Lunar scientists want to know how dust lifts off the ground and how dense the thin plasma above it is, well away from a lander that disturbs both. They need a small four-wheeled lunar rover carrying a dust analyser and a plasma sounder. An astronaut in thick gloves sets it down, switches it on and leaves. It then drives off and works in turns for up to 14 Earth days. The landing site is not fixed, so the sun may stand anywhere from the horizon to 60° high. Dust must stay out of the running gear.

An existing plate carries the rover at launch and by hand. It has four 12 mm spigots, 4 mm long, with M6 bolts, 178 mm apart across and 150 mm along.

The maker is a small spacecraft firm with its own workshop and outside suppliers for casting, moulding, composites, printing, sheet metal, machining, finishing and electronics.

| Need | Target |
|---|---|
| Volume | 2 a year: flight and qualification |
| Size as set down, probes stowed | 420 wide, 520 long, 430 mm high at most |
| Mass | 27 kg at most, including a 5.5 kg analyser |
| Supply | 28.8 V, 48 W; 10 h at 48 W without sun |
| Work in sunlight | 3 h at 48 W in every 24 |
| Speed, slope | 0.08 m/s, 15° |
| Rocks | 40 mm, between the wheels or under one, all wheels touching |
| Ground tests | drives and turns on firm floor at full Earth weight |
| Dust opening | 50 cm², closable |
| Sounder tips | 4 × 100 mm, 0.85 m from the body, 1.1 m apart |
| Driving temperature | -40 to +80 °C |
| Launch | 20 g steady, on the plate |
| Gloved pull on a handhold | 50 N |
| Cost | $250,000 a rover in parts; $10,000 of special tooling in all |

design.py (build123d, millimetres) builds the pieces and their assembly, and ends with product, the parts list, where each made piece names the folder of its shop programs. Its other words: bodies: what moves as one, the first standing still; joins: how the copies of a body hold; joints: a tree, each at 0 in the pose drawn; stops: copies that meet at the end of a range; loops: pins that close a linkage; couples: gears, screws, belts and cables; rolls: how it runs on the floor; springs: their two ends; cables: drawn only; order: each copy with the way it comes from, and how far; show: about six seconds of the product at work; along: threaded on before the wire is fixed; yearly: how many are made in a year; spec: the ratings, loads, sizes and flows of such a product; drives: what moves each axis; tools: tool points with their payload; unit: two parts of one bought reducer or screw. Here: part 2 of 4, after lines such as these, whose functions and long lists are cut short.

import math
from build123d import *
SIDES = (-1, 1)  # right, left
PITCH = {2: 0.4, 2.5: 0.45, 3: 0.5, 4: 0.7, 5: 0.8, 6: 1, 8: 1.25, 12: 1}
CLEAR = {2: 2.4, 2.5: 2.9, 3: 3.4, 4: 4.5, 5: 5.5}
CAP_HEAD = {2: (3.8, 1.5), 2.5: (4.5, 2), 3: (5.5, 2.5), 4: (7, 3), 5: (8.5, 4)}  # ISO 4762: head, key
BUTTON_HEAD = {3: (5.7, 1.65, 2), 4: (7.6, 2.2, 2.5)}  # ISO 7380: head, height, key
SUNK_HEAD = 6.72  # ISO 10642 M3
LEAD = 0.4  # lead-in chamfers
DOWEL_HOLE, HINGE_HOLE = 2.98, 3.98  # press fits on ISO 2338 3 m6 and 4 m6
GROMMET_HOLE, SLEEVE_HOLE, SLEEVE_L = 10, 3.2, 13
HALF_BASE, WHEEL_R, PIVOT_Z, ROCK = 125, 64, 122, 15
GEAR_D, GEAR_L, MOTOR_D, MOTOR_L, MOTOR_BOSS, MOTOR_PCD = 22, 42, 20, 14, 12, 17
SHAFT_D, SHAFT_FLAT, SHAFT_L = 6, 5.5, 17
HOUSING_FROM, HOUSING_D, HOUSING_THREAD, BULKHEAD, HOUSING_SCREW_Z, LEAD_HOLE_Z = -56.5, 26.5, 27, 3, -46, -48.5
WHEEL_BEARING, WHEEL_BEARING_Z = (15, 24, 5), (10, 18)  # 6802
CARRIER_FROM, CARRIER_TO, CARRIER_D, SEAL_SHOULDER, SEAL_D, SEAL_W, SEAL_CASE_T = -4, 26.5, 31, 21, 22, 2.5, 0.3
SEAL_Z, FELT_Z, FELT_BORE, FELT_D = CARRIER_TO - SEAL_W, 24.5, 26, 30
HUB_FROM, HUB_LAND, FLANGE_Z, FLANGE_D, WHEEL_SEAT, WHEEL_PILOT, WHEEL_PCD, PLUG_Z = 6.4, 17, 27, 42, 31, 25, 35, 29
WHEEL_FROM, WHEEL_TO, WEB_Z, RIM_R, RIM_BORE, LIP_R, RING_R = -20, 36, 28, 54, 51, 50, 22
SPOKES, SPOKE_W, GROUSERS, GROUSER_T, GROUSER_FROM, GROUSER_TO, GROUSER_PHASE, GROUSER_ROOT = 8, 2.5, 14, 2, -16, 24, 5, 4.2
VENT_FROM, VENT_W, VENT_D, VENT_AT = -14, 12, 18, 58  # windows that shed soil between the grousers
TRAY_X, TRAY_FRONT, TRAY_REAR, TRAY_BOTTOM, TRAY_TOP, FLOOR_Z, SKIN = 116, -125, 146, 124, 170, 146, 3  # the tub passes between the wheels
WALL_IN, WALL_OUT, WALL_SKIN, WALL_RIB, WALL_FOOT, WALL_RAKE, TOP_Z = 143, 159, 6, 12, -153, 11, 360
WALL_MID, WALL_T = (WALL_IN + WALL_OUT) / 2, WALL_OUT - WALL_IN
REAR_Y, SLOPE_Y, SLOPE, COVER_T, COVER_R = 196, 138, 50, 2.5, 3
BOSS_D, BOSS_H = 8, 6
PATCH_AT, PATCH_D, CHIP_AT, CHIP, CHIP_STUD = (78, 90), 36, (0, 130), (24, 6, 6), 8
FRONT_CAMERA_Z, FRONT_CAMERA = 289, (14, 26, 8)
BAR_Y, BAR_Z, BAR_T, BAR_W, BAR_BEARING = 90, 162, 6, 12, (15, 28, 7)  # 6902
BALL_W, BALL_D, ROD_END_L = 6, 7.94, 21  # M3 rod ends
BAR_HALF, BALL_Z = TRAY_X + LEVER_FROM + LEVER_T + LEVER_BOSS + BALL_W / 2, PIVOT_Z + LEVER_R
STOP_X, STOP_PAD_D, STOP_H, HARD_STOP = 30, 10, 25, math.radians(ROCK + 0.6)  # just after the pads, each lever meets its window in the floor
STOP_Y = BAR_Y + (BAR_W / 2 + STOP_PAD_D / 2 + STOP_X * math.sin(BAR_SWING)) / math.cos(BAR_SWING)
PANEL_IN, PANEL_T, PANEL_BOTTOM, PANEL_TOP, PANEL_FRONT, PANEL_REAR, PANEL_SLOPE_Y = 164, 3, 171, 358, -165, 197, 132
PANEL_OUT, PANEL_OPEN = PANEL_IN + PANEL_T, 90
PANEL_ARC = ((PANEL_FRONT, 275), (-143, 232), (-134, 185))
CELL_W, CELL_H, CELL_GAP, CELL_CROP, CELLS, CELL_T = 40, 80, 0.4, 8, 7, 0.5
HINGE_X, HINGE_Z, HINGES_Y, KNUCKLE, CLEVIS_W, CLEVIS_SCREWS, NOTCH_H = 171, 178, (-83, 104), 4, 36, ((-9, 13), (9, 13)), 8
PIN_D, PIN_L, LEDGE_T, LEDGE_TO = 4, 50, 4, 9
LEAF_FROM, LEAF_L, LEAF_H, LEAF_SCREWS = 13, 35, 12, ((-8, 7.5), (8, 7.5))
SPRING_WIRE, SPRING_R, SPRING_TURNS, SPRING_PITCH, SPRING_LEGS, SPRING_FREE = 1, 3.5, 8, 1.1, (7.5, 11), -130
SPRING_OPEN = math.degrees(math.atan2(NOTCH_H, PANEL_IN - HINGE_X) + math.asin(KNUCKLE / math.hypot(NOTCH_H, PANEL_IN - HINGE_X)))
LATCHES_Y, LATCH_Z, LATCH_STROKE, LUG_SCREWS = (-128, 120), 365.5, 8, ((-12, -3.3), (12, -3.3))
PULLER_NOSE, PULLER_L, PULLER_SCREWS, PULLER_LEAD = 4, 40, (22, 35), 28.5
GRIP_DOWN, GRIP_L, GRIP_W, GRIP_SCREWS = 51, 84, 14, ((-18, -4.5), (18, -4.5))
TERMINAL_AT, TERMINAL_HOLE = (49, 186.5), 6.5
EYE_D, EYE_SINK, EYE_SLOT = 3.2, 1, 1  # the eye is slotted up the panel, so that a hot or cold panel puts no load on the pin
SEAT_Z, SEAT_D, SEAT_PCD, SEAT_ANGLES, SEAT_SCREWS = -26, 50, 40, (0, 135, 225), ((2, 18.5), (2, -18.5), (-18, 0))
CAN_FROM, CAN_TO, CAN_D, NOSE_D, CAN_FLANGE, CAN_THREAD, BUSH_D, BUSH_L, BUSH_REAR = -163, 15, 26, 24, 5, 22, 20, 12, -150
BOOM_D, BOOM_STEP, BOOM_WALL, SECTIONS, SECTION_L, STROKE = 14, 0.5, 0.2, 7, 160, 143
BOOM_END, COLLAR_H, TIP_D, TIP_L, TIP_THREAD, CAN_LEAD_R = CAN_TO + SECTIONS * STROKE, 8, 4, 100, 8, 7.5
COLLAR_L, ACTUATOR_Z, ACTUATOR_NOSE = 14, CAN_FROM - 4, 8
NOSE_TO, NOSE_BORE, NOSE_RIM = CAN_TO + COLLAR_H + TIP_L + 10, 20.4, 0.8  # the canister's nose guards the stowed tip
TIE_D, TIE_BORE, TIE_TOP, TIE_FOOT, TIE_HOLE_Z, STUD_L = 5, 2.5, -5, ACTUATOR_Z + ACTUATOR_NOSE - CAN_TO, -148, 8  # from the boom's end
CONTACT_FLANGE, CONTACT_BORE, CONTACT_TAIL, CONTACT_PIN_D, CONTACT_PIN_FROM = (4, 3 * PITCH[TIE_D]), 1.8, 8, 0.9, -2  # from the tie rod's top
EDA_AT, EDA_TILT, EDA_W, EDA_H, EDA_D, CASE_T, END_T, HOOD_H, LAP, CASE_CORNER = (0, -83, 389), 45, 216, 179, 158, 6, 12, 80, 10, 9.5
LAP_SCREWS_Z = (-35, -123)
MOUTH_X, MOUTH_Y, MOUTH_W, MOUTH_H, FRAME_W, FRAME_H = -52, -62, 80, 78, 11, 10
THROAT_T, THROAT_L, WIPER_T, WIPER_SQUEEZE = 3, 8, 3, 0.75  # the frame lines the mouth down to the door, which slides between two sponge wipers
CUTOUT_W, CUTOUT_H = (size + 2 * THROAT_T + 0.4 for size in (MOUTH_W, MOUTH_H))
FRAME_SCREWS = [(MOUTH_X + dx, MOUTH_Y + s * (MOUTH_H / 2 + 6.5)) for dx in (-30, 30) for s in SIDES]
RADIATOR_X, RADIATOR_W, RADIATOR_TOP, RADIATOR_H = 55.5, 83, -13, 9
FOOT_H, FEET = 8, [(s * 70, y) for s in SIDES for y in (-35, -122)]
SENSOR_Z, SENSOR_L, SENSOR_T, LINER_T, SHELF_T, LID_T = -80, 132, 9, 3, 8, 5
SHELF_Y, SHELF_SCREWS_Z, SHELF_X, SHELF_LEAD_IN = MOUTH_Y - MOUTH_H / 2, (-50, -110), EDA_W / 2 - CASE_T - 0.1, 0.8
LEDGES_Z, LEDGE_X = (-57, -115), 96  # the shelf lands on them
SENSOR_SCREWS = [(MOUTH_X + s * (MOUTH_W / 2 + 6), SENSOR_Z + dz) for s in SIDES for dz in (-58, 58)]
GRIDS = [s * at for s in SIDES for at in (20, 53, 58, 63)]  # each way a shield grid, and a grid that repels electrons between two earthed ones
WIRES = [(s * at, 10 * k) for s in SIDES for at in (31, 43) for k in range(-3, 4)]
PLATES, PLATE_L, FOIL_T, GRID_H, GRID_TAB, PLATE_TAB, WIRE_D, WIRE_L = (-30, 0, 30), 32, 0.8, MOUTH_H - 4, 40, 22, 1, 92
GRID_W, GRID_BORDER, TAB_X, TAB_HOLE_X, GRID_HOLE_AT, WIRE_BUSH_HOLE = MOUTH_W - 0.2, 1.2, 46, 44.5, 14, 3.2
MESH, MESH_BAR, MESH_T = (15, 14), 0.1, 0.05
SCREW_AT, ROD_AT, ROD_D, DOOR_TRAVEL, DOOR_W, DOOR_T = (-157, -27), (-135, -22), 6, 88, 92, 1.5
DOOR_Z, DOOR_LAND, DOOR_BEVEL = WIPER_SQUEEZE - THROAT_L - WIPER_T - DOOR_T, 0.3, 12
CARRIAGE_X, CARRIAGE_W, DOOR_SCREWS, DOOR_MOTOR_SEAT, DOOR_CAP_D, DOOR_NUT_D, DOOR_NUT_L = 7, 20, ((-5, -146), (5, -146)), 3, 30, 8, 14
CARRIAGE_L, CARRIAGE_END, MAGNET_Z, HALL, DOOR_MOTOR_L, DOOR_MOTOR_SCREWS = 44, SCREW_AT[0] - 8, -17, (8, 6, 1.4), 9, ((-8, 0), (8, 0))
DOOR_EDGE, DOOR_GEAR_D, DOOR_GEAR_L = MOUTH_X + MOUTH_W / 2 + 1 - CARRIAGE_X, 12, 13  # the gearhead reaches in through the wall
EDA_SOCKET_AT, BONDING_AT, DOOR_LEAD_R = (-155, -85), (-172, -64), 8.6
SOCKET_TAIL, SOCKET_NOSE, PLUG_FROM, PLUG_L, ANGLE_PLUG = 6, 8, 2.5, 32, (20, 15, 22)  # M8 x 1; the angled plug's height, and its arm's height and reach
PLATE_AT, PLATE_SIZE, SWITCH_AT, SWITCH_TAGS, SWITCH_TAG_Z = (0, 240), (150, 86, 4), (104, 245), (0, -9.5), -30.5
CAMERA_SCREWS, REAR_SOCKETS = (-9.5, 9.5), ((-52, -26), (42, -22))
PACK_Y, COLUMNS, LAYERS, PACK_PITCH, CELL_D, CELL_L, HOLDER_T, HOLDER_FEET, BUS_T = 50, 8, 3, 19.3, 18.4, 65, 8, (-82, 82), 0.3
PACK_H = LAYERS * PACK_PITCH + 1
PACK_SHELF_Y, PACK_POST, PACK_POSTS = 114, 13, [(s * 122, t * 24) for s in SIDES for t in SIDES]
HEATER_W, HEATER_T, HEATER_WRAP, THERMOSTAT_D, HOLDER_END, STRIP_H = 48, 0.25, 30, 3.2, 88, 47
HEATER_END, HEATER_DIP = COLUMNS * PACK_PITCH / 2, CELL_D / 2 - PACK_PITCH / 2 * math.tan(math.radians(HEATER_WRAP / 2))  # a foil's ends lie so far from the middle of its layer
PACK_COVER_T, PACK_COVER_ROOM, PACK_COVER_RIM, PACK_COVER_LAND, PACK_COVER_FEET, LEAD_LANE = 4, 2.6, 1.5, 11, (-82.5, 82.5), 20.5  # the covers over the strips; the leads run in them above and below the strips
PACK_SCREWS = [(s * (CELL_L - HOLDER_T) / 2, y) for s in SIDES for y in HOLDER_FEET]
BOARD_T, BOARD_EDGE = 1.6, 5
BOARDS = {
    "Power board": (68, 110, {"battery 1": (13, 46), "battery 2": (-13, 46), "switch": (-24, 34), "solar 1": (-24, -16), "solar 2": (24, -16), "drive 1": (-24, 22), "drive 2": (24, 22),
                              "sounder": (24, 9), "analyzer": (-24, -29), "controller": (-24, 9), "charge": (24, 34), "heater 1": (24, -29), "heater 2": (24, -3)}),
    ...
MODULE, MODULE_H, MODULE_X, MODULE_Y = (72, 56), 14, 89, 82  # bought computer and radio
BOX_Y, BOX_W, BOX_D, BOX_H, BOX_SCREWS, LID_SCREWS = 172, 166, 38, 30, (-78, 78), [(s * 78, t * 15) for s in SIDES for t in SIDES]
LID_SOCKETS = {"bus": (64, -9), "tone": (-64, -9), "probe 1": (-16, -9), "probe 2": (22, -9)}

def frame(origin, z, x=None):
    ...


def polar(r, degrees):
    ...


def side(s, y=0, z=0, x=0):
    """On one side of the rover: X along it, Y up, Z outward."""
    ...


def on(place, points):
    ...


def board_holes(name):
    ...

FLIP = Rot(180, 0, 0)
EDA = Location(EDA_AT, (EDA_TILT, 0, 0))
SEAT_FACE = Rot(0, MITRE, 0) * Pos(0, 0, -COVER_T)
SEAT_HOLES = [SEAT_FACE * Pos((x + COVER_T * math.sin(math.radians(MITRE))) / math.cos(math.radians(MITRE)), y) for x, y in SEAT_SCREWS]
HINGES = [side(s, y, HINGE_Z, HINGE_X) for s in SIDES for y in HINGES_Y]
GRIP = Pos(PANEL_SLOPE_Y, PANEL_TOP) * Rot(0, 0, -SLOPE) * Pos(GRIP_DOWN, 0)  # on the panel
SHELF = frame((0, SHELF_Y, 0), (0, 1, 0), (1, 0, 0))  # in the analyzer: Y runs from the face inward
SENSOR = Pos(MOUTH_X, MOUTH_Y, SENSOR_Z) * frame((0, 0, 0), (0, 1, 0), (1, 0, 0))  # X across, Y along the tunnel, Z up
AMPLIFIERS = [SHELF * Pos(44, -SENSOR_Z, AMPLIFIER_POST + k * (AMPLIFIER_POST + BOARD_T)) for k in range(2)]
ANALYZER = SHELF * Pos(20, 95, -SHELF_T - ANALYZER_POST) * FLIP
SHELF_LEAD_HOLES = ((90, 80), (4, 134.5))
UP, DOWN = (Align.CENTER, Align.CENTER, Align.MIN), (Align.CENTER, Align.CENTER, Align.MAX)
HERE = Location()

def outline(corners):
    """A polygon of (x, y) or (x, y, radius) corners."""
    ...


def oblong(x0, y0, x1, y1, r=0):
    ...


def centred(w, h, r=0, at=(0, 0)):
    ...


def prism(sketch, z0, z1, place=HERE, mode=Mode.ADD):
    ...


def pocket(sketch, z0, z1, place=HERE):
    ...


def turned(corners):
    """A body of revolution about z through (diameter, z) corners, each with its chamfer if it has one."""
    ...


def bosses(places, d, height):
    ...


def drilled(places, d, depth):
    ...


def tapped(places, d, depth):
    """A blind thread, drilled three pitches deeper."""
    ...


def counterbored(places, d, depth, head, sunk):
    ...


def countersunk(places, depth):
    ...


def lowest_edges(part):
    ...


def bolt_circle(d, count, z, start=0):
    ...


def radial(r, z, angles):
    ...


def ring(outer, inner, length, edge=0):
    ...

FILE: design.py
def make_bearing_carrier():
    bore, lip = WHEEL_BEARING[1], WHEEL_BEARING_Z[1] + WHEEL_BEARING[2]
    with BuildPart() as carrier:
        turned([(HOUSING_THREAD, CARRIER_FROM), (CARRIER_D, CARRIER_FROM, LEAD), (CARRIER_D, FELT_Z, 0.2), (FELT_BORE, FELT_Z), (FELT_BORE, CARRIER_TO, LEAD), (SEAL_D, CARRIER_TO, 0.3),
                (SEAL_D, SEAL_Z), (SEAL_SHOULDER, SEAL_Z), (SEAL_SHOULDER, lip), (bore, lip), (bore, 5.5, LEAD), (HOUSING_THREAD + 0.2, 5.5), (HOUSING_THREAD + 0.2, 3.5), (HOUSING_THREAD, 3.5)])  # M27 x 1 and its relief
        drilled(radial(CARRIER_D / 2, 14, (90, 270)), 3.2, 1.5)  # for a pin spanner
    return carrier.part


def make_wheel_spacer():
    return ring(WHEEL_BEARING[1] - 0.1, 21, WHEEL_BEARING_Z[1] - WHEEL_BEARING_Z[0] - WHEEL_BEARING[2], 0.2)


def make_wheel_shim():
    return ring(HUB_LAND, WHEEL_BEARING[0] + 0.1, 1)


def make_felt_ring():  # stretched over the carrier's nose
    return ring(FELT_D, FELT_BORE - 0.6, 3)


def shaft_section(play=0):
    """The gearhead's flatted shaft."""
    with BuildSketch() as section:
        Circle((SHAFT_D + play) / 2)
        with Locations((SHAFT_FLAT - SHAFT_D / 2 + play / 2, 0)):
            Rectangle(SHAFT_D, SHAFT_D, align=(Align.MIN, Align.CENTER), mode=Mode.SUBTRACT)
    return section.sketch


def make_wheel_hub():
    seat, clip, shoulder = WHEEL_BEARING[0], WHEEL_BEARING_Z[0] - 1, WHEEL_BEARING_Z[1] + WHEEL_BEARING[2]
    with BuildPart() as hub:
        turned([(0, HUB_FROM), (seat, HUB_FROM, LEAD), (seat, clip - 1.1), (14.3, clip - 1.1), (14.3, clip), (seat, clip), (seat, shoulder), (HUB_LAND, shoulder, 0.2), (HUB_LAND, FLANGE_Z),
                (FLANGE_D, FLANGE_Z, 0.3), (FLANGE_D, WHEEL_SEAT, 0.3), (WHEEL_PILOT - 0.04, WHEEL_SEAT), (WHEEL_PILOT - 0.04, WHEEL_SEAT + 3, LEAD), (21, WHEEL_SEAT + 3), (21, PLUG_Z), (0, PLUG_Z)])
        tapped([Pos(0, 0, PLUG_Z)], 8, 8)  # a plug keeps dust out of the broached hole
        pocket(shaft_section(0.06), HUB_FROM, PLUG_Z)
        drilled(bolt_circle(WHEEL_PCD, 6, WHEEL_SEAT), 3, WHEEL_SEAT - FLANGE_Z)
    return hub.part


def make_wheel():
    with BuildPart() as wheel:
        with BuildSketch(Plane.XY.offset(GROUSER_FROM)) as tread:
            Circle(RIM_R)
            with PolarLocations(RIM_R + 3, GROUSERS, GROUSER_PHASE):
                Rectangle(20, GROUSER_T)
            fillet([v for v in tread.vertices() if abs(Vector(v).length - RIM_R) < 0.01 and abs(v.Y) > 0.01], GROUSER_ROOT)
            Circle(WHEEL_R, mode=Mode.INTERSECT)
            Circle(RIM_BORE, mode=Mode.SUBTRACT)
        extrude(amount=GROUSER_TO - GROUSER_FROM)
        with BuildSketch(Plane.XZ):
            with BuildLine():
                Polyline((RIM_R, GROUSER_TO), (RIM_R, WHEEL_FROM + 1), (RIM_R - 1, WHEEL_FROM), (RIM_BORE, WHEEL_FROM), (RIM_BORE, WEB_Z - 3), (LIP_R - 2, WEB_Z), (FLANGE_D / 2 + 0.3, WEB_Z),
                         (FLANGE_D / 2 + 0.3, WHEEL_SEAT), (WHEEL_PILOT / 2 + LEAD, WHEEL_SEAT), (WHEEL_PILOT / 2, WHEEL_SEAT + LEAD), (WHEEL_PILOT / 2, WHEEL_TO), (LIP_R, WHEEL_TO))
                RadiusArc((LIP_R, WHEEL_TO), (RIM_R, GROUSER_TO), 24)  # the rounded shoulder
            make_face()
        revolve(axis=Axis.Z)
        with BuildSketch(Plane.XY.offset(WHEEL_TO)) as windows:
            Circle(LIP_R - 2)
            Circle(RING_R, mode=Mode.SUBTRACT)
            with PolarLocations(LIP_R / 2, SPOKES):
                Rectangle(LIP_R, SPOKE_W, mode=Mode.SUBTRACT)
            fillet(windows.vertices(), 2.2)
        extrude(amount=WEB_Z - WHEEL_TO, mode=Mode.SUBTRACT)
        drilled(bolt_circle(2 * VENT_AT, GROUSERS, VENT_FROM + VENT_W, GROUSER_PHASE + 180 / GROUSERS), VENT_D, VENT_W)
        countersunk(bolt_circle(WHEEL_PCD, 6, WHEEL_TO), WHEEL_TO - WHEEL_SEAT)
    return wheel.part


# Solar panels
def make_side_panel():
    """X to the rear, Y up from the hinge line."""
    z = Pos(0, -HINGE_Z)
    face, knee = z * Pos(0, 0, PANEL_T), PANEL_TOP - (PANEL_REAR - PANEL_SLOPE_Y) * math.tan(math.radians(SLOPE))
    with BuildPart() as panel:
        with BuildSketch(Plane(z)) as shape:
            with BuildLine():
                Polyline(PANEL_ARC[2], (PANEL_ARC[2][0], PANEL_BOTTOM), (PANEL_REAR, PANEL_BOTTOM), (PANEL_REAR, knee), (PANEL_SLOPE_Y, PANEL_TOP), (PANEL_FRONT, PANEL_TOP), PANEL_ARC[0])
                ThreePointArc(*PANEL_ARC)
            make_face()
            fillet([v for v in shape.vertices() if v.Y < PANEL_BOTTOM + 1 or v.Y > PANEL_TOP - 1 and v.X < 0], 4)  # nothing sharp for a glove
        extrude(amount=PANEL_T)
        for y in HINGES_Y:
            pocket(centred(CLEVIS_W + 2, 2 * NOTCH_H + 4, 1.5, (y, -2)), 0, PANEL_T)
        drilled(on(face, [(y + s * (LEAF_FROM + LEAF_L / 2) + dx, HINGE_Z + dy) for y in HINGES_Y for s in SIDES for dx, dy in LEAF_SCREWS]), 2.5, PANEL_T)
        drilled(on(face, [(y + dx, PANEL_TOP + dy) for y in LATCHES_Y for dx, dy in LUG_SCREWS]), 2, PANEL_T)
        drilled(on(face * GRIP, GRIP_SCREWS), CLEAR[2.5], PANEL_T)
        drilled([face * Pos(*TERMINAL_AT)], TERMINAL_HOLE, PANEL_T)
    return panel.part


def make_hinge_clevis():
    """Its origin is on the hinge line. The ledge stops the leaves when the panel lies level."""
    back, plate, down = WALL_OUT - HINGE_X, WALL_OUT - HINGE_X + SKIN, frame((0, 0, 0), (0, -1, 0), (1, 0, 0))
    half = [(CLEVIS_W / 2, back), (CLEVIS_W / 2, plate), (LEAF_FROM - 0.5, plate, 3.2), (LEAF_FROM - 0.5, KNUCKLE, 1), (6.5, KNUCKLE, 1), (6.5, plate, 3.2)]
    with BuildPart() as clevis:
        prism(oblong(-CLEVIS_W / 2, -KNUCKLE - LEDGE_T, CLEVIS_W / 2, 18), back, plate)
        prism(oblong(-CLEVIS_W / 2, back, CLEVIS_W / 2, LEDGE_TO), KNUCKLE, KNUCKLE + LEDGE_T, down)
        prism(outline(half + [(-c[0], *c[1:]) for c in half[::-1]]), -KNUCKLE, KNUCKLE, down)
        drilled([frame((LEAF_FROM, 0, 0), (1, 0, 0))], HINGE_HOLE, 2 * LEAF_FROM)
        countersunk(on(Pos(0, 0, plate), CLEVIS_SCREWS), SKIN)
    return clevis.part


def make_hinge_leaf():
    along = frame((0, 0, 0), (1, 0, 0), (0, 1, 0))
    with BuildPart() as leaf:
        prism(outline([(-KNUCKLE, -KNUCKLE), (LEAF_H, -KNUCKLE), (LEAF_H, KNUCKLE, 1), (-KNUCKLE, KNUCKLE, 5)]), -LEAF_L / 2, LEAF_L / 2, along)
        pocket(centred(25, 6, 2.2, (0, LEAF_SCREWS[0][1])), -1, KNUCKLE)
        drilled(on(Pos(0, 0, -1), LEAF_SCREWS), CLEAR[2.5], KNUCKLE - 1)
        drilled([frame((s * LEAF_L / 2, 0, 0), (s, 0, 0)) for s in SIDES], PIN_D + 0.07, 13.5)
    return leaf.part


SPRING_L = (SPRING_TURNS + SPRING_OPEN / 360) * SPRING_PITCH


def make_hinge_spring():
    """One leg lies on the ledge, the other under the panel's notch."""
    with BuildPart() as spring:
        add(Pos(0, 0, -(SPRING_L + SPRING_WIRE) / 2) * ring(2 * SPRING_R + SPRING_WIRE, 2 * SPRING_R - SPRING_WIRE, SPRING_L + SPRING_WIRE))
        for angle, way, z, length in ((0, -1, -SPRING_L / 2, SPRING_LEGS[0]), (SPRING_OPEN, 1, SPRING_L / 2, SPRING_LEGS[1])):
            bosses([frame((*polar(SPRING_R, angle - 90), z), (*polar(way, angle), 0))], SPRING_WIRE - 0.02, length)
    return spring.part


def make_latch_lug():
    """Its origin is on the panel's outer top edge. Its strap seats on the wall, with the eye in line with the pin."""
    down, eye = frame((0, 0, 0), (0, -1, 0), (1, 0, 0)), (LATCH_Z - PANEL_TOP, WALL_MID - PANEL_OUT)
    with BuildPart() as lug:
        prism(oblong(-18, -6.5, 18, 3), 0, 3)
        prism(oblong(-18, WALL_OUT - PANEL_OUT, 18, 3), -3, 0, down)
        prism(oblong(-3, eye[1] - 4.5, 3, 3, 1), -eye[0] - 4.5, -3, down)
        drilled(on(Pos(0, 0, 3), LUG_SCREWS), CLEAR[2], 3)
        with BuildSketch(Plane.YZ):
            with Locations(eye):
                SlotCenterToCenter(EYE_SLOT, EYE_D)
        extrude(amount=3, both=True, mode=Mode.SUBTRACT)
        chamfer([edge for cheek in lug.faces().filter_by(Axis.X) for mouth in cheek.inner_wires() for edge in mouth.edges()], EYE_SINK)
    return lug.part


def make_panel_grip():
    """For swinging the panel by hand; the rover is carried by its handling plate."""
    with BuildPart() as grip:
        prism(outline([(-GRIP_L / 2, 0), (GRIP_L / 2, 0), (GRIP_L / 2, GRIP_W, 8), (-GRIP_L / 2, GRIP_W, 8)]), -SKIN, PANEL_T)
        prism(outline([(-25, -9, 3), (25, -9, 3), (25, 0, 3.2), (32, 0), (32, 1), (-32, 1), (-32, 0), (-25, 0, 3.2)]), -SKIN, 0)
        pocket(centred(46, 7, 3.2, (0, GRIP_W / 2)), -SKIN, PANEL_T)
        drilled(on(HERE, GRIP_SCREWS), 2.5, SKIN)
    return grip.part


# Booms
def make_boom_seat():
    with BuildPart() as seat:
        bosses([Pos(0, 0, SEAT_Z)], SEAT_D, SEAT_D)
        split(bisect_by=Plane(SEAT_FACE), keep=Keep.BOTTOM)
        drilled([Pos(0, 0, SEAT_Z) * FLIP], NOSE_D + 0.1, SEAT_D)
        tapped(SEAT_HOLES, 3, 6.5)
        tapped([Pos(*polar(SEAT_PCD / 2, a), SEAT_Z) * FLIP for a in SEAT_ANGLES], 3, 6)
    return seat.part


def make_boom_canister():
    flange, relief = SEAT_Z - CAN_FLANGE, CAN_FROM + 7
    with BuildPart() as can:
        turned([(CAN_THREAD, CAN_FROM), (CAN_D, CAN_FROM, LEAD), (CAN_D, flange), (SEAT_D - 1, flange, LEAD), (SEAT_D - 1, SEAT_Z, LEAD), (NOSE_D, SEAT_Z), (NOSE_D, NOSE_TO), (NOSE_BORE, NOSE_TO), (NOSE_BORE, CAN_TO + 1), (BUSH_D, CAN_TO + 1),
                (BUSH_D, CAN_TO - BUSH_L), (18, CAN_TO - BUSH_L), (18, BUSH_REAR + BUSH_L), (BUSH_D, BUSH_REAR + BUSH_L), (BUSH_D, relief + 2), (CAN_THREAD + 0.2, relief + 2),
                (CAN_THREAD + 0.2, relief), (CAN_THREAD, relief)])  # M22 x 1 and its relief
        fillet(can.edges().filter_by(GeomType.CIRCLE).group_by(Axis.Z)[-1], NOSE_RIM)  # nothing sharp for a glove
        drilled([Pos(*polar(SEAT_PCD / 2, a), SEAT_Z) for a in SEAT_ANGLES], CLEAR[3], CAN_FLANGE)
    return can.part


def make_canister_cap():  # M22 x 1
    with BuildPart() as cap:
        turned([(8, -4), (CAN_D, -4, LEAD), (CAN_D, 0), (CAN_THREAD - 1.6, 0), (CAN_THREAD - 1.6, 2), (CAN_THREAD, 2), (CAN_THREAD, 6.5, 0.6), (8, 6.5)])
        drilled([Pos(-CAN_LEAD_R, 0, 6.5)], SLEEVE_HOLE, 10.5)
    return cap.part


def make_boom_insulator():
    return ring(BUSH_D - 0.06, BOOM_D + 0.06, BUSH_L, LEAD)


def make_tip_collar():
    spigot = BOOM_D - SECTIONS * BOOM_STEP - 2 * BOOM_WALL - 0.06
    with BuildPart() as collar:
        turned([(TIP_D - PITCH[TIP_D], -COLLAR_L), (spigot, -COLLAR_L, LEAD), (spigot, 0), (12, 0), (12, COLLAR_H, 1), (TIP_D - PITCH[TIP_D], COLLAR_H)])
        drilled([Pos(0, 0, COLLAR_H)], TIP_D, TIP_THREAD + 1.5)
        tapped([Pos(0, 0, -COLLAR_L) * FLIP], TIE_D, COLLAR_L + TIE_TOP)
    return collar.part


def make_tie_rod():
    """Stowed, its foot is bolted hard onto the actuator. Out, it is the driven guard round the tip's lead"""
    with BuildPart() as rod:
        turned([(TIE_BORE, TIE_FOOT), (TIE_D, TIE_FOOT), (TIE_D, TIE_TOP, LEAD), (TIE_BORE, TIE_TOP)])  # M5 at its top
        drilled([Pos(0, 0, TIE_FOOT) * FLIP], 3, STUD_L + 1)
        drilled(radial(TIE_D / 2, TIE_HOLE_Z, (180,)), SLEEVE_HOLE, TIE_D / 2)
    return rod.part


def make_probe_tip():
    with BuildPart() as tip:
        turned([(0, -TIP_THREAD), (TIP_D, -TIP_THREAD, LEAD), (TIP_D, TIP_L, 0.8), (0, TIP_L)])  # M4 at its root
    return tip.part


# Analyzer
ACROSS = frame((0, 0, 0), (0, -1, 0), (1, 0, 0))  # the case's section: Z runs down the face


def case_section(inset, r):
    return oblong(inset - EDA_W / 2, inset - EDA_D, EDA_W / 2 - inset, -inset, r)


def case_side(s, y, z, inset=0):
    return frame((s * (EDA_W / 2 - inset), y, z), (s, 0, 0), (0, 1, 0))


def case_holes(feet, frame_screws):
    pocket(centred(CUTOUT_W, CUTOUT_H, 2.2, (MOUTH_X, MOUTH_Y)), -CASE_T - 0.5, 0)
    drilled([Pos(x, y, -EDA_D) * FLIP for x, y in feet], 5, CASE_T)
    drilled(on(HERE, frame_screws), 3, CASE_T)


def make_analyzer_hood():
    left, right = RADIATOR_X - RADIATOR_W / 2, RADIATOR_X + RADIATOR_W / 2
    with BuildPart() as hood:
        prism(case_section(0, 1), 0, HOOD_H, ACROSS)
        prism(oblong(left, -HOOD_H, right, RADIATOR_TOP), 0, RADIATOR_H)
        pocket(case_section(CASE_T, CASE_CORNER), END_T, HOOD_H, ACROSS)
        pocket(case_section(CASE_T / 2, CASE_CORNER), HOOD_H - LAP, HOOD_H, ACROSS)
        for s in SIDES:
            pocket(centred(HOOD_H - LAP - 14, EDA_D - 20, 3.2), -4, 0, case_side(s, (LAP - HOOD_H) / 2 - 2, -EDA_D / 2))
            drilled([case_side(s, LAP / 2 - HOOD_H, z) for z in LAP_SCREWS_Z], CLEAR[3], CASE_T / 2)
        case_holes(FEET[::2], FRAME_SCREWS[1::2])
    return hood.part


def make_analyzer_tub():
    w, inner = EDA_W / 2, EDA_W / 2 - CASE_T
    ledges = [c for z in LEDGES_Z for c in ((inner, z + 15, CASE_CORNER), (LEDGE_X, z + 5, 4), (LEDGE_X, z - 5, 4), (inner, z - 15, CASE_CORNER))]
    half = [(inner, -CASE_T, CASE_CORNER), *ledges, (inner, CASE_T - EDA_D, CASE_CORNER)]
    with BuildPart() as tub:
        prism(case_section(0, 1), HOOD_H, EDA_H, ACROSS)
        prism(case_section(CASE_T / 2 + 0.1, CASE_CORNER), HOOD_H - LAP + 0.2, HOOD_H, ACROSS)
        prism(outline([(w - 7, -4), (w, -4), (w, 2, 1), (w - 7, 2)]), HOOD_H, EDA_H, ACROSS)  # the raised edge
        pocket(case_section(CASE_T, CASE_CORNER), HOOD_H - LAP, SHELF_T - SHELF_Y, ACROSS)
        pocket(outline(half + [(-x, z, r) for x, z, r in half[::-1]]), SHELF_T - SHELF_Y, EDA_H - END_T, ACROSS)
        case_holes(FEET[1::2], FRAME_SCREWS[::2])
        for s in SIDES:
            drilled([case_side(s, LAP / 2 - HOOD_H, z, CASE_T / 2) for z in LAP_SCREWS_Z], 3, CASE_T / 2)
            drilled([case_side(s, SHELF_Y - SHELF_T / 2, z) for z in SHELF_SCREWS_Z], CLEAR[3], CASE_T)
            drilled([case_side(s, *ROD_AT)], ROD_D + 0.03, CASE_T)
        motor = case_side(-1, *SCREW_AT)
        drilled([motor], 24, DOOR_MOTOR_SEAT)
        drilled([motor], DOOR_GEAR_D + 0.1, CASE_T)
        drilled(on(motor, DOOR_MOTOR_SCREWS), 2, CASE_T)
        drilled([motor * Pos(0, DOOR_LEAD_R)], 2.2, CASE_T)
        drilled([case_side(-1, *EDA_SOCKET_AT)], 8, CASE_T)  # M8 x 1
        tapped([case_side(-1, *BONDING_AT)], 3, 7)
    return tub.part


def make_aperture_frame():
    left, right, bottom = MOUTH_X - MOUTH_W / 2 - FRAME_W, MOUTH_X + MOUTH_W / 2 + FRAME_W, MOUTH_Y - MOUTH_H / 2 - FRAME_W
    top = -HOOD_H - 0.5
    with BuildPart() as bezel:
        prism(outline([(left - 3, top), (left - 3, bottom - 10, 2), (28, bottom - 10, 2), (28, bottom - 3, 2.2), (43, bottom - 3, 2), (43, bottom + 3, 2), (28, bottom + 3, 2.2), (28, top, 2),
                       (right, top, 2.2), (right, -12, 2), (left, -12, 2), (left, top, 2.2)]), 0, SKIN)
        prism(centred(MOUTH_W + 2 * FRAME_W, MOUTH_H + 2 * FRAME_W, 2, (MOUTH_X, MOUTH_Y)), 0, FRAME_H)
        prism(oblong(21, bottom - 7, 26, top - 3, 2), SKIN, 6)
        prism(centred(MOUTH_W + 2 * THROAT_T, MOUTH_H + 2 * THROAT_T, 3.5, (MOUTH_X, MOUTH_Y)), -THROAT_L, 0)
        pocket(centred(MOUTH_W, MOUTH_H, 2.2, (MOUTH_X, MOUTH_Y)), -THROAT_L, FRAME_H)
        counterbored(on(Pos(0, 0, FRAME_H), FRAME_SCREWS), 3, FRAME_H, 6, 3.3)
    return bezel.part


def make_door_wiper():
    with BuildPart() as wiper:
        prism(centred(MOUTH_W + 2 * THROAT_T, MOUTH_H + 2 * THROAT_T, 3.5), 0, WIPER_T)
        pocket(centred(MOUTH_W, MOUTH_H, 2.2), 0, WIPER_T)
    return wiper.part


def make_radiator_plate():
    with BuildPart() as plate:
        prism(centred(RADIATOR_W - 1, HOOD_H + RADIATOR_TOP - 1, 1), 0, 1)
    return plate.part


def make_analyzer_foot():
    with BuildPart() as foot:
        turned([(CLEAR[5], -1.8), (8.94, -1.8, 0.3), (8.94, 0), (14, 0, 0.3), (14, FOOT_H, 0.3), (CLEAR[5], FOOT_H)])
    return foot.part

def make_sensor_shelf():
    local = lambda places: [Pos(*tuple((SHELF.inverse() * p).position)[:2]) for p in places]
    with BuildPart() as shelf:
        prism(centred(2 * SHELF_X, SENSOR_L, 8, (0, -SENSOR_Z)), -SHELF_T, 0)
        chamfer(lowest_edges(shelf), SHELF_LEAD_IN)
        drilled(on(HERE, [(x, -z) for x, z in SENSOR_SCREWS]), CLEAR[3], SHELF_T)
        drilled(local(on(AMPLIFIERS[0], board_holes("Amplifier board")) + on(ANALYZER, board_holes("Analyzer board"))), 3, SHELF_T)
        drilled(on(HERE, SHELF_LEAD_HOLES), GROMMET_HOLE, SHELF_T)
        tapped([frame((s * SHELF_X, -z, -SHELF_T / 2), (s, 0, 0)) for s in SIDES for z in SHELF_SCREWS_Z], 3, 7.5)
    return shelf.part


def make_sensor_wall():
    """X along the tunnel, Z outward from the inner face of its insulator"""
    with BuildPart() as wall:
        prism(centred(SENSOR_L, MOUTH_H), LINER_T, SENSOR_T)
        for s in SIDES:
            pocket(centred(20, 68, 3.2, (s * 37, 0)), 0, SENSOR_T)  # the leads reach wires, grids and plates here
            pocket(centred(14, GRID_TAB + 8, 3.2, (s * 57, 0)), 0, SENSOR_T)
            tapped([frame((z - SENSOR_Z, s * MOUTH_H / 2, x - MOUTH_X - MOUTH_W / 2), (0, s, 0)) for x, z in SENSOR_SCREWS[2:]], 3, 7.5)
        pocket(centred(44, 68, 3.2), 0, SENSOR_T)
    return wall.part


def make_electrode_insulator():
    with BuildPart() as liner:
        prism(centred(SENSOR_L, MOUTH_H - 0.2, 1), 0, LINER_T)
        with BuildSketch():
            with Locations(*[(at, 0) for at in GRIDS]):
                SlotCenterToCenter(GRID_TAB, FOIL_T + 0.3, rotation=90)
            with Locations(*[(0, at) for at in PLATES]):
                SlotCenterToCenter(PLATE_TAB, FOIL_T + 0.3)
        extrude(amount=LINER_T, mode=Mode.SUBTRACT)
        drilled(on(Pos(0, 0, LINER_T), WIRES), WIRE_BUSH_HOLE, LINER_T)
    return liner.part


def make_sensor_lid():
    with BuildPart() as lid:
        prism(centred(MOUTH_W + 2 * SENSOR_T + 1, SENSOR_L, 5), 0, LID_T)
        drilled(on(Pos(0, 0, LID_T), [(x - MOUTH_X, z - SENSOR_Z) for x, z in SENSOR_SCREWS]), CLEAR[3], LID_T)
    return lid.part


def electrode(height, tab, holes):
    """A strip across the tunnel. A tapered tab is bonded into each insulator and stands out beyond it, with holes for a lead."""
    shoulder = GRID_W / 2
    quarter = [(shoulder, height / 2), (shoulder, tab / 2), (MOUTH_W / 2 + LINER_T, tab / 2), (TAB_X, tab / 2 - 2)]
    half = quarter + [(x, -y) for x, y in quarter[::-1]]
    prism(outline(half + [(-x, -y) for x, y in half]), -FOIL_T / 2, FOIL_T / 2)
    drilled([Pos(s * TAB_HOLE_X, y, FOIL_T / 2) for s in SIDES for y in holes], 1.3, FOIL_T)


def make_grid():
    """The frame that a mesh is stretched over."""
    with BuildPart() as grid:
        electrode(GRID_H, GRID_TAB, (-GRID_HOLE_AT, GRID_HOLE_AT))
        pocket(centred(GRID_W - 2 * GRID_BORDER, GRID_H - 2 * GRID_BORDER, 1), -FOIL_T, FOIL_T)
    return grid.part


def make_deflection_plate():
    with BuildPart() as plate:
        electrode(PLATE_L, PLATE_TAB, (0,))
    return plate.part


def make_wire_electrode():
    with BuildPart() as wire:
        Cylinder(WIRE_D / 2, WIRE_L)
    return wire.part


def make_analyzer_door():
    """Open, it lies behind the radiator with its edge still between the wipers; that edge is bevelled on both faces to part them"""
    tail, top, edge, rise = DOOR_SCREWS[0][1] - 6, MOUTH_Y + MOUTH_H / 2 + 4, DOOR_EDGE, (DOOR_T - DOOR_LAND) / 2
    run = rise / math.tan(math.radians(DOOR_BEVEL))
    with BuildPart() as door:
        prism(outline([(edge, tail, 2), (CARRIAGE_W / 2, tail, 2), (CARRIAGE_W / 2, -135, 5), (40, SHELF_Y - 4, 5), (edge + DOOR_W, SHELF_Y - 4, 3), (edge + DOOR_W, top, 2), (edge, top, 2)]), 0, DOOR_T)
        for face, way in ((0, 1), (DOOR_T, -1)):
            pocket(outline([(edge - run, face), (edge + run, face), (edge - run, face + 2 * way * rise)][::way]), -top, -tail, ACROSS)
        drilled(on(Pos(0, 0, DOOR_T), DOOR_SCREWS), CLEAR[3], DOOR_T)
    return door.part


def make_door_carriage():
    along, nose = frame((-CARRIAGE_W / 2, 0, 0), (1, 0, 0), (0, 1, 0)), EDA_W / 2 - CASE_T + CARRIAGE_X - DOOR_TRAVEL - CARRIAGE_W / 2
    with BuildPart() as carriage:
        prism(oblong(CARRIAGE_END, SCREW_AT[1] - 6.5, ROD_AT[0] + 7, DOOR_Z, 2), 0, CARRIAGE_L, along)
        bosses([along * Pos(*ROD_AT) * FLIP], ROD_D + 4, nose)  # it meets the wall when the door is shut
        drilled([along * Pos(*ROD_AT, CARRIAGE_L)], ROD_D + 0.1, CARRIAGE_L + nose)
        drilled([along * Pos(*SCREW_AT, CARRIAGE_L)], DOOR_NUT_D + 0.1, CARRIAGE_L)
        tapped(on(Pos(0, 0, DOOR_Z), DOOR_SCREWS), 3, 7.5)
        drilled([frame((0, CARRIAGE_END, MAGNET_Z), (0, -1, 0))], 6.2, 2)  # its magnet trips a Hall switch at each end
    return carriage.part


def make_door_rod():
    with BuildPart() as rod:
        Cylinder(ROD_D / 2, EDA_W)
    return rod.part


def make_motor_cap():
    with BuildPart() as cap:
        turned([(20.6, -DOOR_MOTOR_SEAT + 0.2), (23.94, -DOOR_MOTOR_SEAT + 0.2, 0.3), (23.94, 0), (DOOR_CAP_D, 0), (DOOR_CAP_D, 7.5, 1), (3.2, 7.5), (3.2, 6.3), (20.6, 6.3)])
    return cap.part


# Battery and boards
def column_y(k):
    return (k - (COLUMNS - 1) / 2) * PACK_PITCH


def make_cell_holder():
    """Every cell is bonded into both holders, so that the pack is one stiff block and its welds carry only current."""
    with BuildPart() as holder:
        prism(centred(2 * HOLDER_END, PACK_H, 2), -HOLDER_T, 0)
        drilled(on(HERE, [(column_y(k), (j - 1) * PACK_PITCH) for k in range(COLUMNS) for j in range(LAYERS)]), CELL_D + 0.2, HOLDER_T)
        tapped([frame((x, -PACK_H / 2, -HOLDER_T / 2), (0, -1, 0)) for x in HOLDER_FEET], 3, 8.5)
        tapped([frame((s * HOLDER_END, y, -HOLDER_T / 2), (s, 0, 0)) for s in SIDES for _, y in board_holes("Battery board")[:2]], 3, 7.5)
        drilled(on(HERE, [(x, 0) for x in PACK_COVER_FEET]), 3, HOLDER_T)
    return holder.part


def make_pack_cover():
    """It shuts the live strips in; the leads leave by two notches at the board's end, which are then potted"""
    end, top = HOLDER_END - PACK_COVER_LAND, PACK_H / 2 - PACK_COVER_RIM
    half = [(end, top, 3.2), (-HOLDER_END - 1, top), (-HOLDER_END - 1, LEAD_LANE), (-end, LEAD_LANE, 2)]
    with BuildPart() as cover:
        prism(centred(2 * HOLDER_END, PACK_H), 0, PACK_COVER_T)
        pocket(outline(half + [(c[0], -c[1], *c[2:]) for c in half[::-1]]), 0, PACK_COVER_ROOM)
        countersunk(on(Pos(0, 0, PACK_COVER_T), [(x, 0) for x in PACK_COVER_FEET]), PACK_COVER_T)
    return cover.part


def make_battery_shelf():
    with BuildPart() as shelf:
        prism(centred(2 * PACK_POSTS[-1][0] + 12, CELL_L + 2, 5), 0, SKIN)
        drilled(on(Pos(0, 0, SKIN), PACK_POSTS), CLEAR[3], SKIN)
        countersunk([Pos(y, x) * FLIP for x, y in PACK_SCREWS], SKIN)
    return shelf.part


def bus_strip(columns):
    with BuildPart() as strip:
        prism(centred(columns * PACK_PITCH - 5, STRIP_H, 2), 0, BUS_T)
    return strip.part


def make_bus_strip():
    return bus_strip(2)


def make_terminal_strip():
    return bus_strip(1)


def make_sounder_box():
    with BuildPart() as box:
        prism(centred(BOX_W, BOX_D, 3), 0, BOX_H)
        pocket(centred(BOX_W - 20, BOX_D - 4, 3.2), SKIN + BOSS_H, BOX_H)
        pocket(centred(BOX_W - 44, BOX_D - 4, 3.2), SKIN, BOX_H)  # a ledge at each end carries the board
        drilled(on(Pos(0, 0, SKIN + BOSS_H), board_holes("Sounder board")), 3, SKIN + BOSS_H)
        tapped(on(Pos(0, 0, BOX_H), LID_SCREWS), 3, 6)
        tapped([Pos(x, 0) * FLIP for x in BOX_SCREWS], 3, 6.5)
    return box.part


def make_sounder_lid():
    with BuildPart() as lid:
        prism(centred(BOX_W, BOX_D, 3), 0, SKIN)
        drilled(on(Pos(0, 0, SKIN), LID_SCREWS), CLEAR[3], SKIN)
        drilled(on(Pos(0, 0, SKIN), LID_SOCKETS.values()), 8, SKIN)  # M8 x 1
    return lid.part


def bare_board(name):
    with BuildPart() as board:
        prism(centred(*BOARDS[name][:2]), 0, BOARD_T)
        drilled(on(Pos(0, 0, BOARD_T), board_holes(name)), 3.2, BOARD_T)
    return board.part


def make_power_board():
    return bare_board("Power board")


def make_battery_board():
    return bare_board("Battery board")


def make_drive_board():
    return bare_board("Drive board")


def make_controller_board():
    return bare_board("Controller board")


def make_sounder_board():
    return bare_board("Sounder board")


def make_analyzer_board():
    return bare_board("Analyzer board")


def make_amplifier_board():
    return bare_board("Amplifier board")


# Standard parts and bought units
def socket_recess(key, top, depth):
    with BuildSketch() as recess:
        RegularPolygon(key / 2, 6, major_radius=False)
    pocket(recess.sketch, top - depth, top)


def shank(d, length):
    return [(0, -length), (d, -length, d / 9)]


def make_screw(standard, d, length):
    with BuildPart() as screw:
        if standard == "ISO4762":
            head, key = CAP_HEAD[d]
            turned(shank(d, length) + [(d, 0), (head, 0), (head, d, d / 12), (0, d)])
            socket_recess(key, d, d * 0.55)
        elif standard == "ISO7380":
            head, high, key = BUTTON_HEAD[d]
            turned(shank(d, length) + [(d, 0), (head, 0), (head, high * 0.15), (head * 0.8, high * 0.62), (key * 1.25, high), (0, high)])
            socket_recess(key, high, high * 0.65)
        elif standard == "ISO10642":
            turned(shank(d, length) + [(d, (d - SUNK_HEAD) / 2), (SUNK_HEAD, 0), (0, 0)])
            socket_recess(2, 0, 1.3)
        else:
            turned(shank(d, length) + [(d, 0), (0, 0)])
            socket_recess(d / 2, 0, 2.3)
    return screw.part


def make_dowel(d, length):
    with BuildPart() as dowel:
        turned([(0, 0), (d, 0, d / 10), (d, length, d / 10), (0, length)])
    return dowel.part


def make_inner_ring(bore, outside, width):
    return ring(bore + 0.32 * (outside - bore), bore, width)


def make_outer_ring(bore, outside, width):
    return ring(outside, bore + 0.32 * (outside - bore) + 0.2, width)


def make_shaft_circlip():  # DIN 471 15 x 1
    with BuildPart() as clip:
        with BuildSketch():
            with Locations((0, 0.44)):
                Circle(8.9)
            with Locations((-3.35, -8), (3.35, -8)):
                Rectangle(3.4, 4)
                Circle(0.6, mode=Mode.SUBTRACT)
            Circle(10.75, mode=Mode.INTERSECT)
            Circle(14.3 / 2, mode=Mode.SUBTRACT)
            Rectangle(3.3, 12, align=(Align.CENTER, Align.MAX), mode=Mode.SUBTRACT)
        extrude(amount=1)
    return clip.part


def make_bore_circlip():  # DIN 472 32 x 1.2
    with BuildPart() as clip:
        with BuildSketch():
            Circle(33.7 / 2)
            with Locations((0, -0.64)):
                Circle(14.3, mode=Mode.SUBTRACT)
            with Locations(*[polar(14.1, a) for a in (-114, -66)]):
                Circle(2.6)
                Circle(1.25, mode=Mode.SUBTRACT)
            Rectangle(6.6, 20, align=(Align.CENTER, Align.MAX), mode=Mode.SUBTRACT)
        extrude(amount=1.2)
    return clip.part


def make_seal_case():
    """Its steel stays tight in the aluminium carrier: 0.07 at -40 C and 0.05 at +80 C"""
    outer, inner = SEAL_D + 0.06, SEAL_D - 2 * SEAL_CASE_T
    with BuildPart() as case:
        turned([(HUB_LAND + 1, 0), (outer, 0, 0.2), (outer, SEAL_W), (inner, SEAL_W), (inner, SEAL_CASE_T), (HUB_LAND + 1, SEAL_CASE_T)])
    return case.part


def make_lip_seal():
    """Locked in its case."""
    outer, lip, heel, front = SEAL_D - 2 * SEAL_CASE_T, HUB_LAND - 0.08, SEAL_CASE_T + 0.6, SEAL_W - 0.2
    with BuildPart() as seal:
        turned([(HUB_LAND + 0.4, SEAL_CASE_T), (outer, SEAL_CASE_T), (outer, front), (outer - 0.8, front), (outer - 0.8, heel), (lip + 1.2, heel), (lip + 0.8, front), (lip, front, 0.2), (lip, front - 0.7)])
    return seal.part


def make_o_ring():
    with BuildPart() as seal:
        Torus(12.5, 1)
    return seal.part


def make_nut(d, flats, height):
    with BuildPart() as nut:
        with BuildSketch():
            RegularPolygon(flats / 2, 6, major_radius=False)
            Circle(d / 2, mode=Mode.SUBTRACT)
        extrude(amount=height)
    return nut.part


def make_tie_bolt():
    with BuildPart() as stud:
        turned([(0, 0), (3, 0), (3, STUD_L, 0.3), (0, STUD_L)])
    return stud.part


def make_rod_end():
    with BuildPart() as body:
        Cylinder(6, 4.5, rotation=(90, 0, 0))
        bosses([Pos(0, 0, -ROD_END_L)], 6.5, ROD_END_L - 6.5)
        bosses([Pos(0, 0, -7)], 4.4, 2)
        drilled([Pos(0, 0, -ROD_END_L) * FLIP], 3, 10)
        Sphere(BALL_D / 2 + 0.03, mode=Mode.SUBTRACT)
    return body.part


def make_rod_end_ball():
    with BuildPart() as ball:
        Sphere(BALL_D / 2)
        Box(BALL_D + 1, BALL_W, BALL_D + 1, mode=Mode.INTERSECT)
        Cylinder(1.5, BALL_W, rotation=(90, 0, 0), mode=Mode.SUBTRACT)
    return ball.part


def make_gearmotor():
    with BuildPart() as motor:
        turned([(0, -GEAR_L - MOTOR_L), (MOTOR_D, -GEAR_L - MOTOR_L, 0.5), (MOTOR_D, -GEAR_L), (GEAR_D, -GEAR_L, 0.5), (GEAR_D, 0, 0.3), (MOTOR_BOSS, 0), (MOTOR_BOSS, 2, 0.3),
                (SHAFT_D + 0.1, 2), (SHAFT_D + 0.1, -8), (0, -8)])
        drilled(bolt_circle(MOTOR_PCD, 3, 0), 2.5, 4)
    return motor.part


def make_gearmotor_shaft():
    with BuildPart() as shaft:
        bosses([Pos(0, 0, -7.9)], SHAFT_D, 12)
        prism(shaft_section(), 4, SHAFT_L)
    return shaft.part


def make_standoff(length, stud=4):
    """Hexagonal, M3, with a stud below."""
    with BuildPart() as post:
        with BuildSketch():
            RegularPolygon(5.5 / 2, 6, major_radius=False)
        extrude(amount=length)
        bosses([Pos(0, 0, -stud)], 3, stud)
        drilled([Pos(0, 0, length)], 3, standoff_bore(length))
    return post.part


def make_spacer_post():
    """Hexagonal, tapped M3 right through."""
    return make_nut(3, 5.5, PACK_POST)


def make_stop_post():
    """A round standoff, M3, with a stud below."""
    with BuildPart() as post:
        turned([(0, -6), (3, -6, 0.3), (3, 0), (6, 0), (6, STOP_H, 0.3), (3, STOP_H), (3, STOP_H - 8), (0, STOP_H - 8)])
    return post.part


def standoff_bore(length):
    return min(length - 0.7, 8)


def make_cell():
    with BuildPart() as cell:
        turned([(0, 0), (CELL_D, 0, 0.4), (CELL_D, CELL_L - 1.2, 0.4), (6.6, CELL_L - 1.2), (6.6, CELL_L), (0, CELL_L)])
    return cell.part


def make_battery_heater():
    """A foil, draped over one layer of cells and bonded to each; thermostat, thermal fuse and thermistor lie under it between the middle two"""
    with BuildPart() as heater:
        with BuildSketch():
            with BuildLine():
                for lift in (0, HEATER_T):
                    across, up = polar(CELL_D / 2 + lift, 90 - HEATER_WRAP)
                    valley = (PACK_PITCH / 2 - across) / math.sin(math.radians(HEATER_WRAP))
                    for at in map(column_y, range(COLUMNS)):
                        ThreePointArc((at - across, up), (at, CELL_D / 2 + lift), (at + across, up))
                        for s in SIDES:
                            RadiusArc((at + s * across, up), (at + s * PACK_PITCH / 2, HEATER_DIP + lift), -s * valley)
                for s in SIDES:
                    Line((s * HEATER_END, HEATER_DIP), (s * HEATER_END, HEATER_DIP + HEATER_T))
            make_face()
            with Locations((0, HEATER_DIP + 0.1 - THERMOSTAT_D / 2)):
                Circle(THERMOSTAT_D / 2)
        extrude(amount=HEATER_W / 2, both=True)
    return heater.part


def make_grommet(panel, hole=GROMMET_HOLE, bore=7):
    rim = hole + 2
    with BuildPart() as grommet:
        turned([(bore, -1.5, 0.5), (rim, -1.5, 0.7), (rim, 0), (hole, 0), (hole, panel), (rim, panel), (rim, panel + 1.5, 0.7), (bore, panel + 1.5, 0.5)])
    return grommet.part


def make_cell_string():
    w, h = CELL_W / 2, CELL_H / 2
    cell = outline([(-w, -h), (w - CELL_CROP / 2, -h), (w, CELL_CROP - h), (w, h - CELL_CROP), (w - CELL_CROP / 2, h), (-w, h)])
    with BuildPart() as string:
        for k in range(CELLS):
            prism(cell, 0, CELL_T, Pos((k - (CELLS - 1) / 2) * (CELL_W + CELL_GAP), 0))
        prism(centred((CELLS - 1) * (CELL_W + CELL_GAP), CELL_H - 2 * CELL_CROP - 4), 0, CELL_T / 2)  # the interconnects
    return string.part


def make_panel_terminal():
    """Its keyed socket looks through the panel."""
    with BuildPart() as terminal:
        prism(centred(10, 16, 1, (0, -3.8)), 0, 4)
        bosses([Pos(0, 0, -PANEL_T)], TERMINAL_HOLE - 0.1, PANEL_T)
        pocket(centred(4.4, 2.8), -PANEL_T, 0)
    return terminal.part


def make_grid_mesh():
    pitch = [(size - 2 * GRID_BORDER + MESH_BAR) / count for size, count in zip((GRID_W, GRID_H), MESH)]
    with BuildPart() as mesh:
        with BuildSketch():
            Rectangle(GRID_W - GRID_BORDER / 2, GRID_H - GRID_BORDER / 2)
            with GridLocations(*pitch, *MESH):
                Rectangle(pitch[0] - MESH_BAR, pitch[1] - MESH_BAR, mode=Mode.SUBTRACT)
        extrude(amount=MESH_T)
    return mesh.part


def make_wire_bush():
    with BuildPart() as bush:
        turned([(WIRE_D - 0.01, 0, 0.6), (WIRE_BUSH_HOLE + 0.05, 0, 0.2), (WIRE_BUSH_HOLE + 0.05, LINER_T), (4.2, LINER_T), (4.2, LINER_T + 1), (WIRE_D - 0.01, LINER_T + 1, 0.6)])
    return bush.part


def make_block(w, d, h, r=1):
    with BuildPart() as block:
        prism(centred(w, d, r), 0, h)
    return block.part


def make_chip_antenna():
    """An inverted F, made to stand on metal: its length and height add up to a quarter wave. Its M5 stud grounds it and carries its lead"""
    with BuildPart() as antenna:
        prism(centred(*CHIP[:2], 1), 0, CHIP[2])
        turned([(0, -CHIP_STUD), (5, -CHIP_STUD, 0.5), (5, 0), (0, 0)])
    return antenna.part


def make_disc(d, h):
    with BuildPart() as disc:
        Cylinder(d / 2, h, align=UP)
    return disc.part


def make_pin_puller():
    """X runs back from its nose."""
    along, axis = frame((0, 0, 0), (1, 0, 0), (0, 1, 0)), LATCH_Z - TOP_Z
    with BuildPart() as puller:
        prism(outline([(-6, 0), (6, 0), (6, 11, 5), (-6, 11, 5)]), 0, 16, along)
        prism(outline([(-6, 0), (6, 0), (6, 8, 2), (-6, 8, 2)]), 16, PULLER_L, along)
        drilled([frame((0, 0, axis), (-1, 0, 0))], 3.06, 6 + LATCH_STROKE)
        counterbored([Pos(at, 0, 8) for at in PULLER_SCREWS], 3, 8, 6, 3)
    return puller.part


def make_latch_pin():
    with BuildPart() as pin:
        turned([(0, -6), (3, -6), (3, 7.5, 0.6), (0, 7.5)])
    return pin.part


def make_boom_section(k):
    d = BOOM_D - k * BOOM_STEP
    return ring(d, d - 2 * BOOM_WALL, SECTION_L)


def make_contact_sleeve():
    """Crimped on the lead's inner screen. The tie rod clamps its flange in the collar, which joins rod and screen and takes the lead's pull"""
    (flange, high), tail, floor = CONTACT_FLANGE, TIE_BORE - 0.1, CONTACT_PIN_FROM - 1
    with BuildPart() as sleeve:
        turned([(1.2, -CONTACT_TAIL), (tail, -CONTACT_TAIL, 0.3), (tail, 0), (flange, 0), (flange, high), (CONTACT_BORE, high), (CONTACT_BORE, floor), (1.2, floor)])
    return sleeve.part


def make_contact_insulator():
    with BuildPart() as insulator:
        turned([(1.2, CONTACT_PIN_FROM - 1), (CONTACT_BORE, CONTACT_PIN_FROM - 1), (CONTACT_BORE, CONTACT_FLANGE[1] + 1), (CONTACT_PIN_D, CONTACT_FLANGE[1] + 1), (CONTACT_PIN_D, CONTACT_PIN_FROM), (1.2, CONTACT_PIN_FROM)])
    return insulator.part


def make_contact_pin():
    """Crimped on the lead's core. The probe tip's root presses its sprung plunger in by 1, and may turn on it"""
    root = COLLAR_H - TIP_THREAD - TIE_TOP
    with BuildPart() as pin:
        turned([(0, CONTACT_PIN_FROM), (CONTACT_PIN_D, CONTACT_PIN_FROM), (CONTACT_PIN_D, root, 0.2), (0, root)])
    return pin.part


def make_release_actuator():
    with BuildPart() as actuator:
        turned([(0, -13), (11, -13, 0.5), (11, 0), (8, 0), (8, ACTUATOR_NOSE, 0.6), (0, ACTUATOR_NOSE)])
    return actuator.part


def make_camera():
    """Its lens looks along z from the mounting face."""
    with BuildPart() as camera:
        prism(centred(25, 18, 2), -16, 0)
        bosses([HERE], 12, 2.3)
        drilled(on(HERE, [(at, 0) for at in CAMERA_SCREWS]), CLEAR[2], 16)
        drilled([Pos(at, 0, -16) * FLIP for at in CAMERA_SCREWS], 4.2, 12)
    return camera.part


def make_front_camera():
    w, h, d = FRONT_CAMERA
    with BuildPart() as camera:
        prism(centred(w, h, 3), 0, d)
        counterbored(on(Pos(0, 0, d), [(0, at) for at in CAMERA_SCREWS]), 2, d, 4.2, 4)
        drilled([Pos(0, 0, d)], 8, 1)
    return camera.part


def make_angle_sensor():
    with BuildPart() as sensor:
        prism(centred(25, 16, 2), -4, 0)
        drilled(on(HERE, [(at, 0) for at in CAMERA_SCREWS]), 2, 4)
    return sensor.part


def make_panel_socket():
    with BuildPart() as socket:
        turned([(0, -10), (12, -10, 0.6), (12, 0), (17, 0), (17, 3, 0.5), (14, 3), (14, 8, 0.5), (10, 8), (10, 4), (0, 4)])
    return socket.part


def make_small_socket():
    with BuildPart() as socket:
        turned([(0, -SOCKET_TAIL), (8, -SOCKET_TAIL, 0.6), (8, 0), (11, 0), (11, PLUG_FROM, 0.4), (8, PLUG_FROM), (8, SOCKET_NOSE, 0.5), (6, SOCKET_NOSE), (6, 3), (0, 3)])
    return socket.part


def make_straight_plug():
    with BuildPart() as body:
        turned([(8, PLUG_FROM), (10, PLUG_FROM, 0.4), (10, PLUG_L - 8), (6, PLUG_L), (0, PLUG_L), (0, SOCKET_NOSE + 0.5), (8, SOCKET_NOSE + 0.5)])
    return body.part


def make_angled_plug():
    height, arm, reach = ANGLE_PLUG
    with BuildPart() as body:
        turned([(8, PLUG_FROM), (10, PLUG_FROM, 0.4), (10, height, 1), (0, height), (0, SOCKET_NOSE + 0.5), (8, SOCKET_NOSE + 0.5)])
        bosses([frame((0, 0, arm), (1, 0, 0))], 7, reach)
    return body.part


def make_switch():
    with BuildPart() as switch:
        prism(centred(17.5, 29, 1), -COVER_T - 20, -COVER_T)
        bosses([Pos(0, 0, -COVER_T)], 12, COVER_T + 8)
        drilled([Pos(0, 0, 8)], 9, 7)
        for at in SWITCH_TAGS:
            prism(centred(6.3, 0.8, 0, (0, at)), SWITCH_TAG_Z, -COVER_T - 20)
    return switch.part


def make_switch_lever():
    with BuildPart() as lever:
        Sphere(4.45)
        Cone(1.8, 2.5, 15, align=UP)
    return lever.part


def make_module():
    with BuildPart() as module:
        prism(centred(*MODULE, 3), 0, BOARD_T)
        prism(centred(MODULE[0] - 20, MODULE[1] - 4, 2), BOARD_T, MODULE_H)
        drilled(on(Pos(0, 0, BOARD_T), board_holes("module")), 3.2, BOARD_T)
    return module.part


DOOR_MOTOR = case_side(-1, *SCREW_AT, DOOR_MOTOR_SEAT)
DOOR_SCREW_L = EDA_W / 2 - DOOR_MOTOR_SEAT + CARRIAGE_X - CARRIAGE_W / 2 + DOOR_NUT_L


def make_door_motor():
    with BuildPart() as motor:
        turned([(4.1, -DOOR_GEAR_L), (DOOR_GEAR_D, -DOOR_GEAR_L, LEAD), (DOOR_GEAR_D, 0), (20, 0), (20, DOOR_MOTOR_L, 0.3), (0, DOOR_MOTOR_L), (0, -6), (8.1, -6), (8.1, -11), (4.1, -11)])
        counterbored(on(Pos(0, 0, DOOR_MOTOR_L), DOOR_MOTOR_SCREWS), 2, DOOR_MOTOR_L, 4.4, 2)
    return motor.part


def make_door_screw():
    with BuildPart() as screw:
        turned([(0, -DOOR_SCREW_L - 2), (7, -DOOR_SCREW_L - 2, 0.4), (7, -DOOR_SCREW_L), (4, -DOOR_SCREW_L), (4, -10.95), (8, -10.95), (8, -6.05), (0, -6.05)])  # the Hall switch stops the door just before the nut meets this collar
    return screw.part


# Where each copy stands
SENSOR_AT = EDA * SENSOR
SENSOR_WALLS = [SENSOR_AT * frame((s * MOUTH_W / 2, 0, 0), (s, 0, 0), (0, s, 0)) for s in SIDES]
GRID_FRAMES = [SENSOR_AT * frame((0, at, 0), (0, -1, 0), (1, 0, 0)) for at in GRIDS]
PANELS = [side(1, 0, HINGE_Z, x) for x in (-PANEL_OUT, PANEL_IN)]
LEAVES = [h * Pos(s * (LEAF_FROM + LEAF_L / 2), 0) for h in HINGES for s in SIDES]
LUGS = [side(s, y, PANEL_TOP, PANEL_OUT) for s in SIDES for y in LATCHES_Y]
GRIP_AT = side(1) * GRIP
GRIPS = [frame((s * PANEL_IN, *tuple(GRIP_AT.position)[1:]), (s, 0, 0), Plane(GRIP_AT).x_dir * s) for s in SIDES]
BALLS = [p for s in SIDES for p in (frame((s * BAR_HALF, 0, BALL_Z), (0, -1, 0), (0, 0, 1)), frame((s * BAR_HALF, BAR_Y, BALL_Z), (0, 1, 0), (1, 0, 0)))]
BAR = Pos(0, BAR_Y, FLOOR_Z)
STOPS = [Pos(s * STOP_X, STOP_Y, FLOOR_Z + BOSS_H) for s in SIDES]
BRIDGE = Pos(0, BAR_Y, FLOOR_Z + BOSS_H + STOP_H)
CARRIAGE = EDA * Pos(CARRIAGE_X, 0)
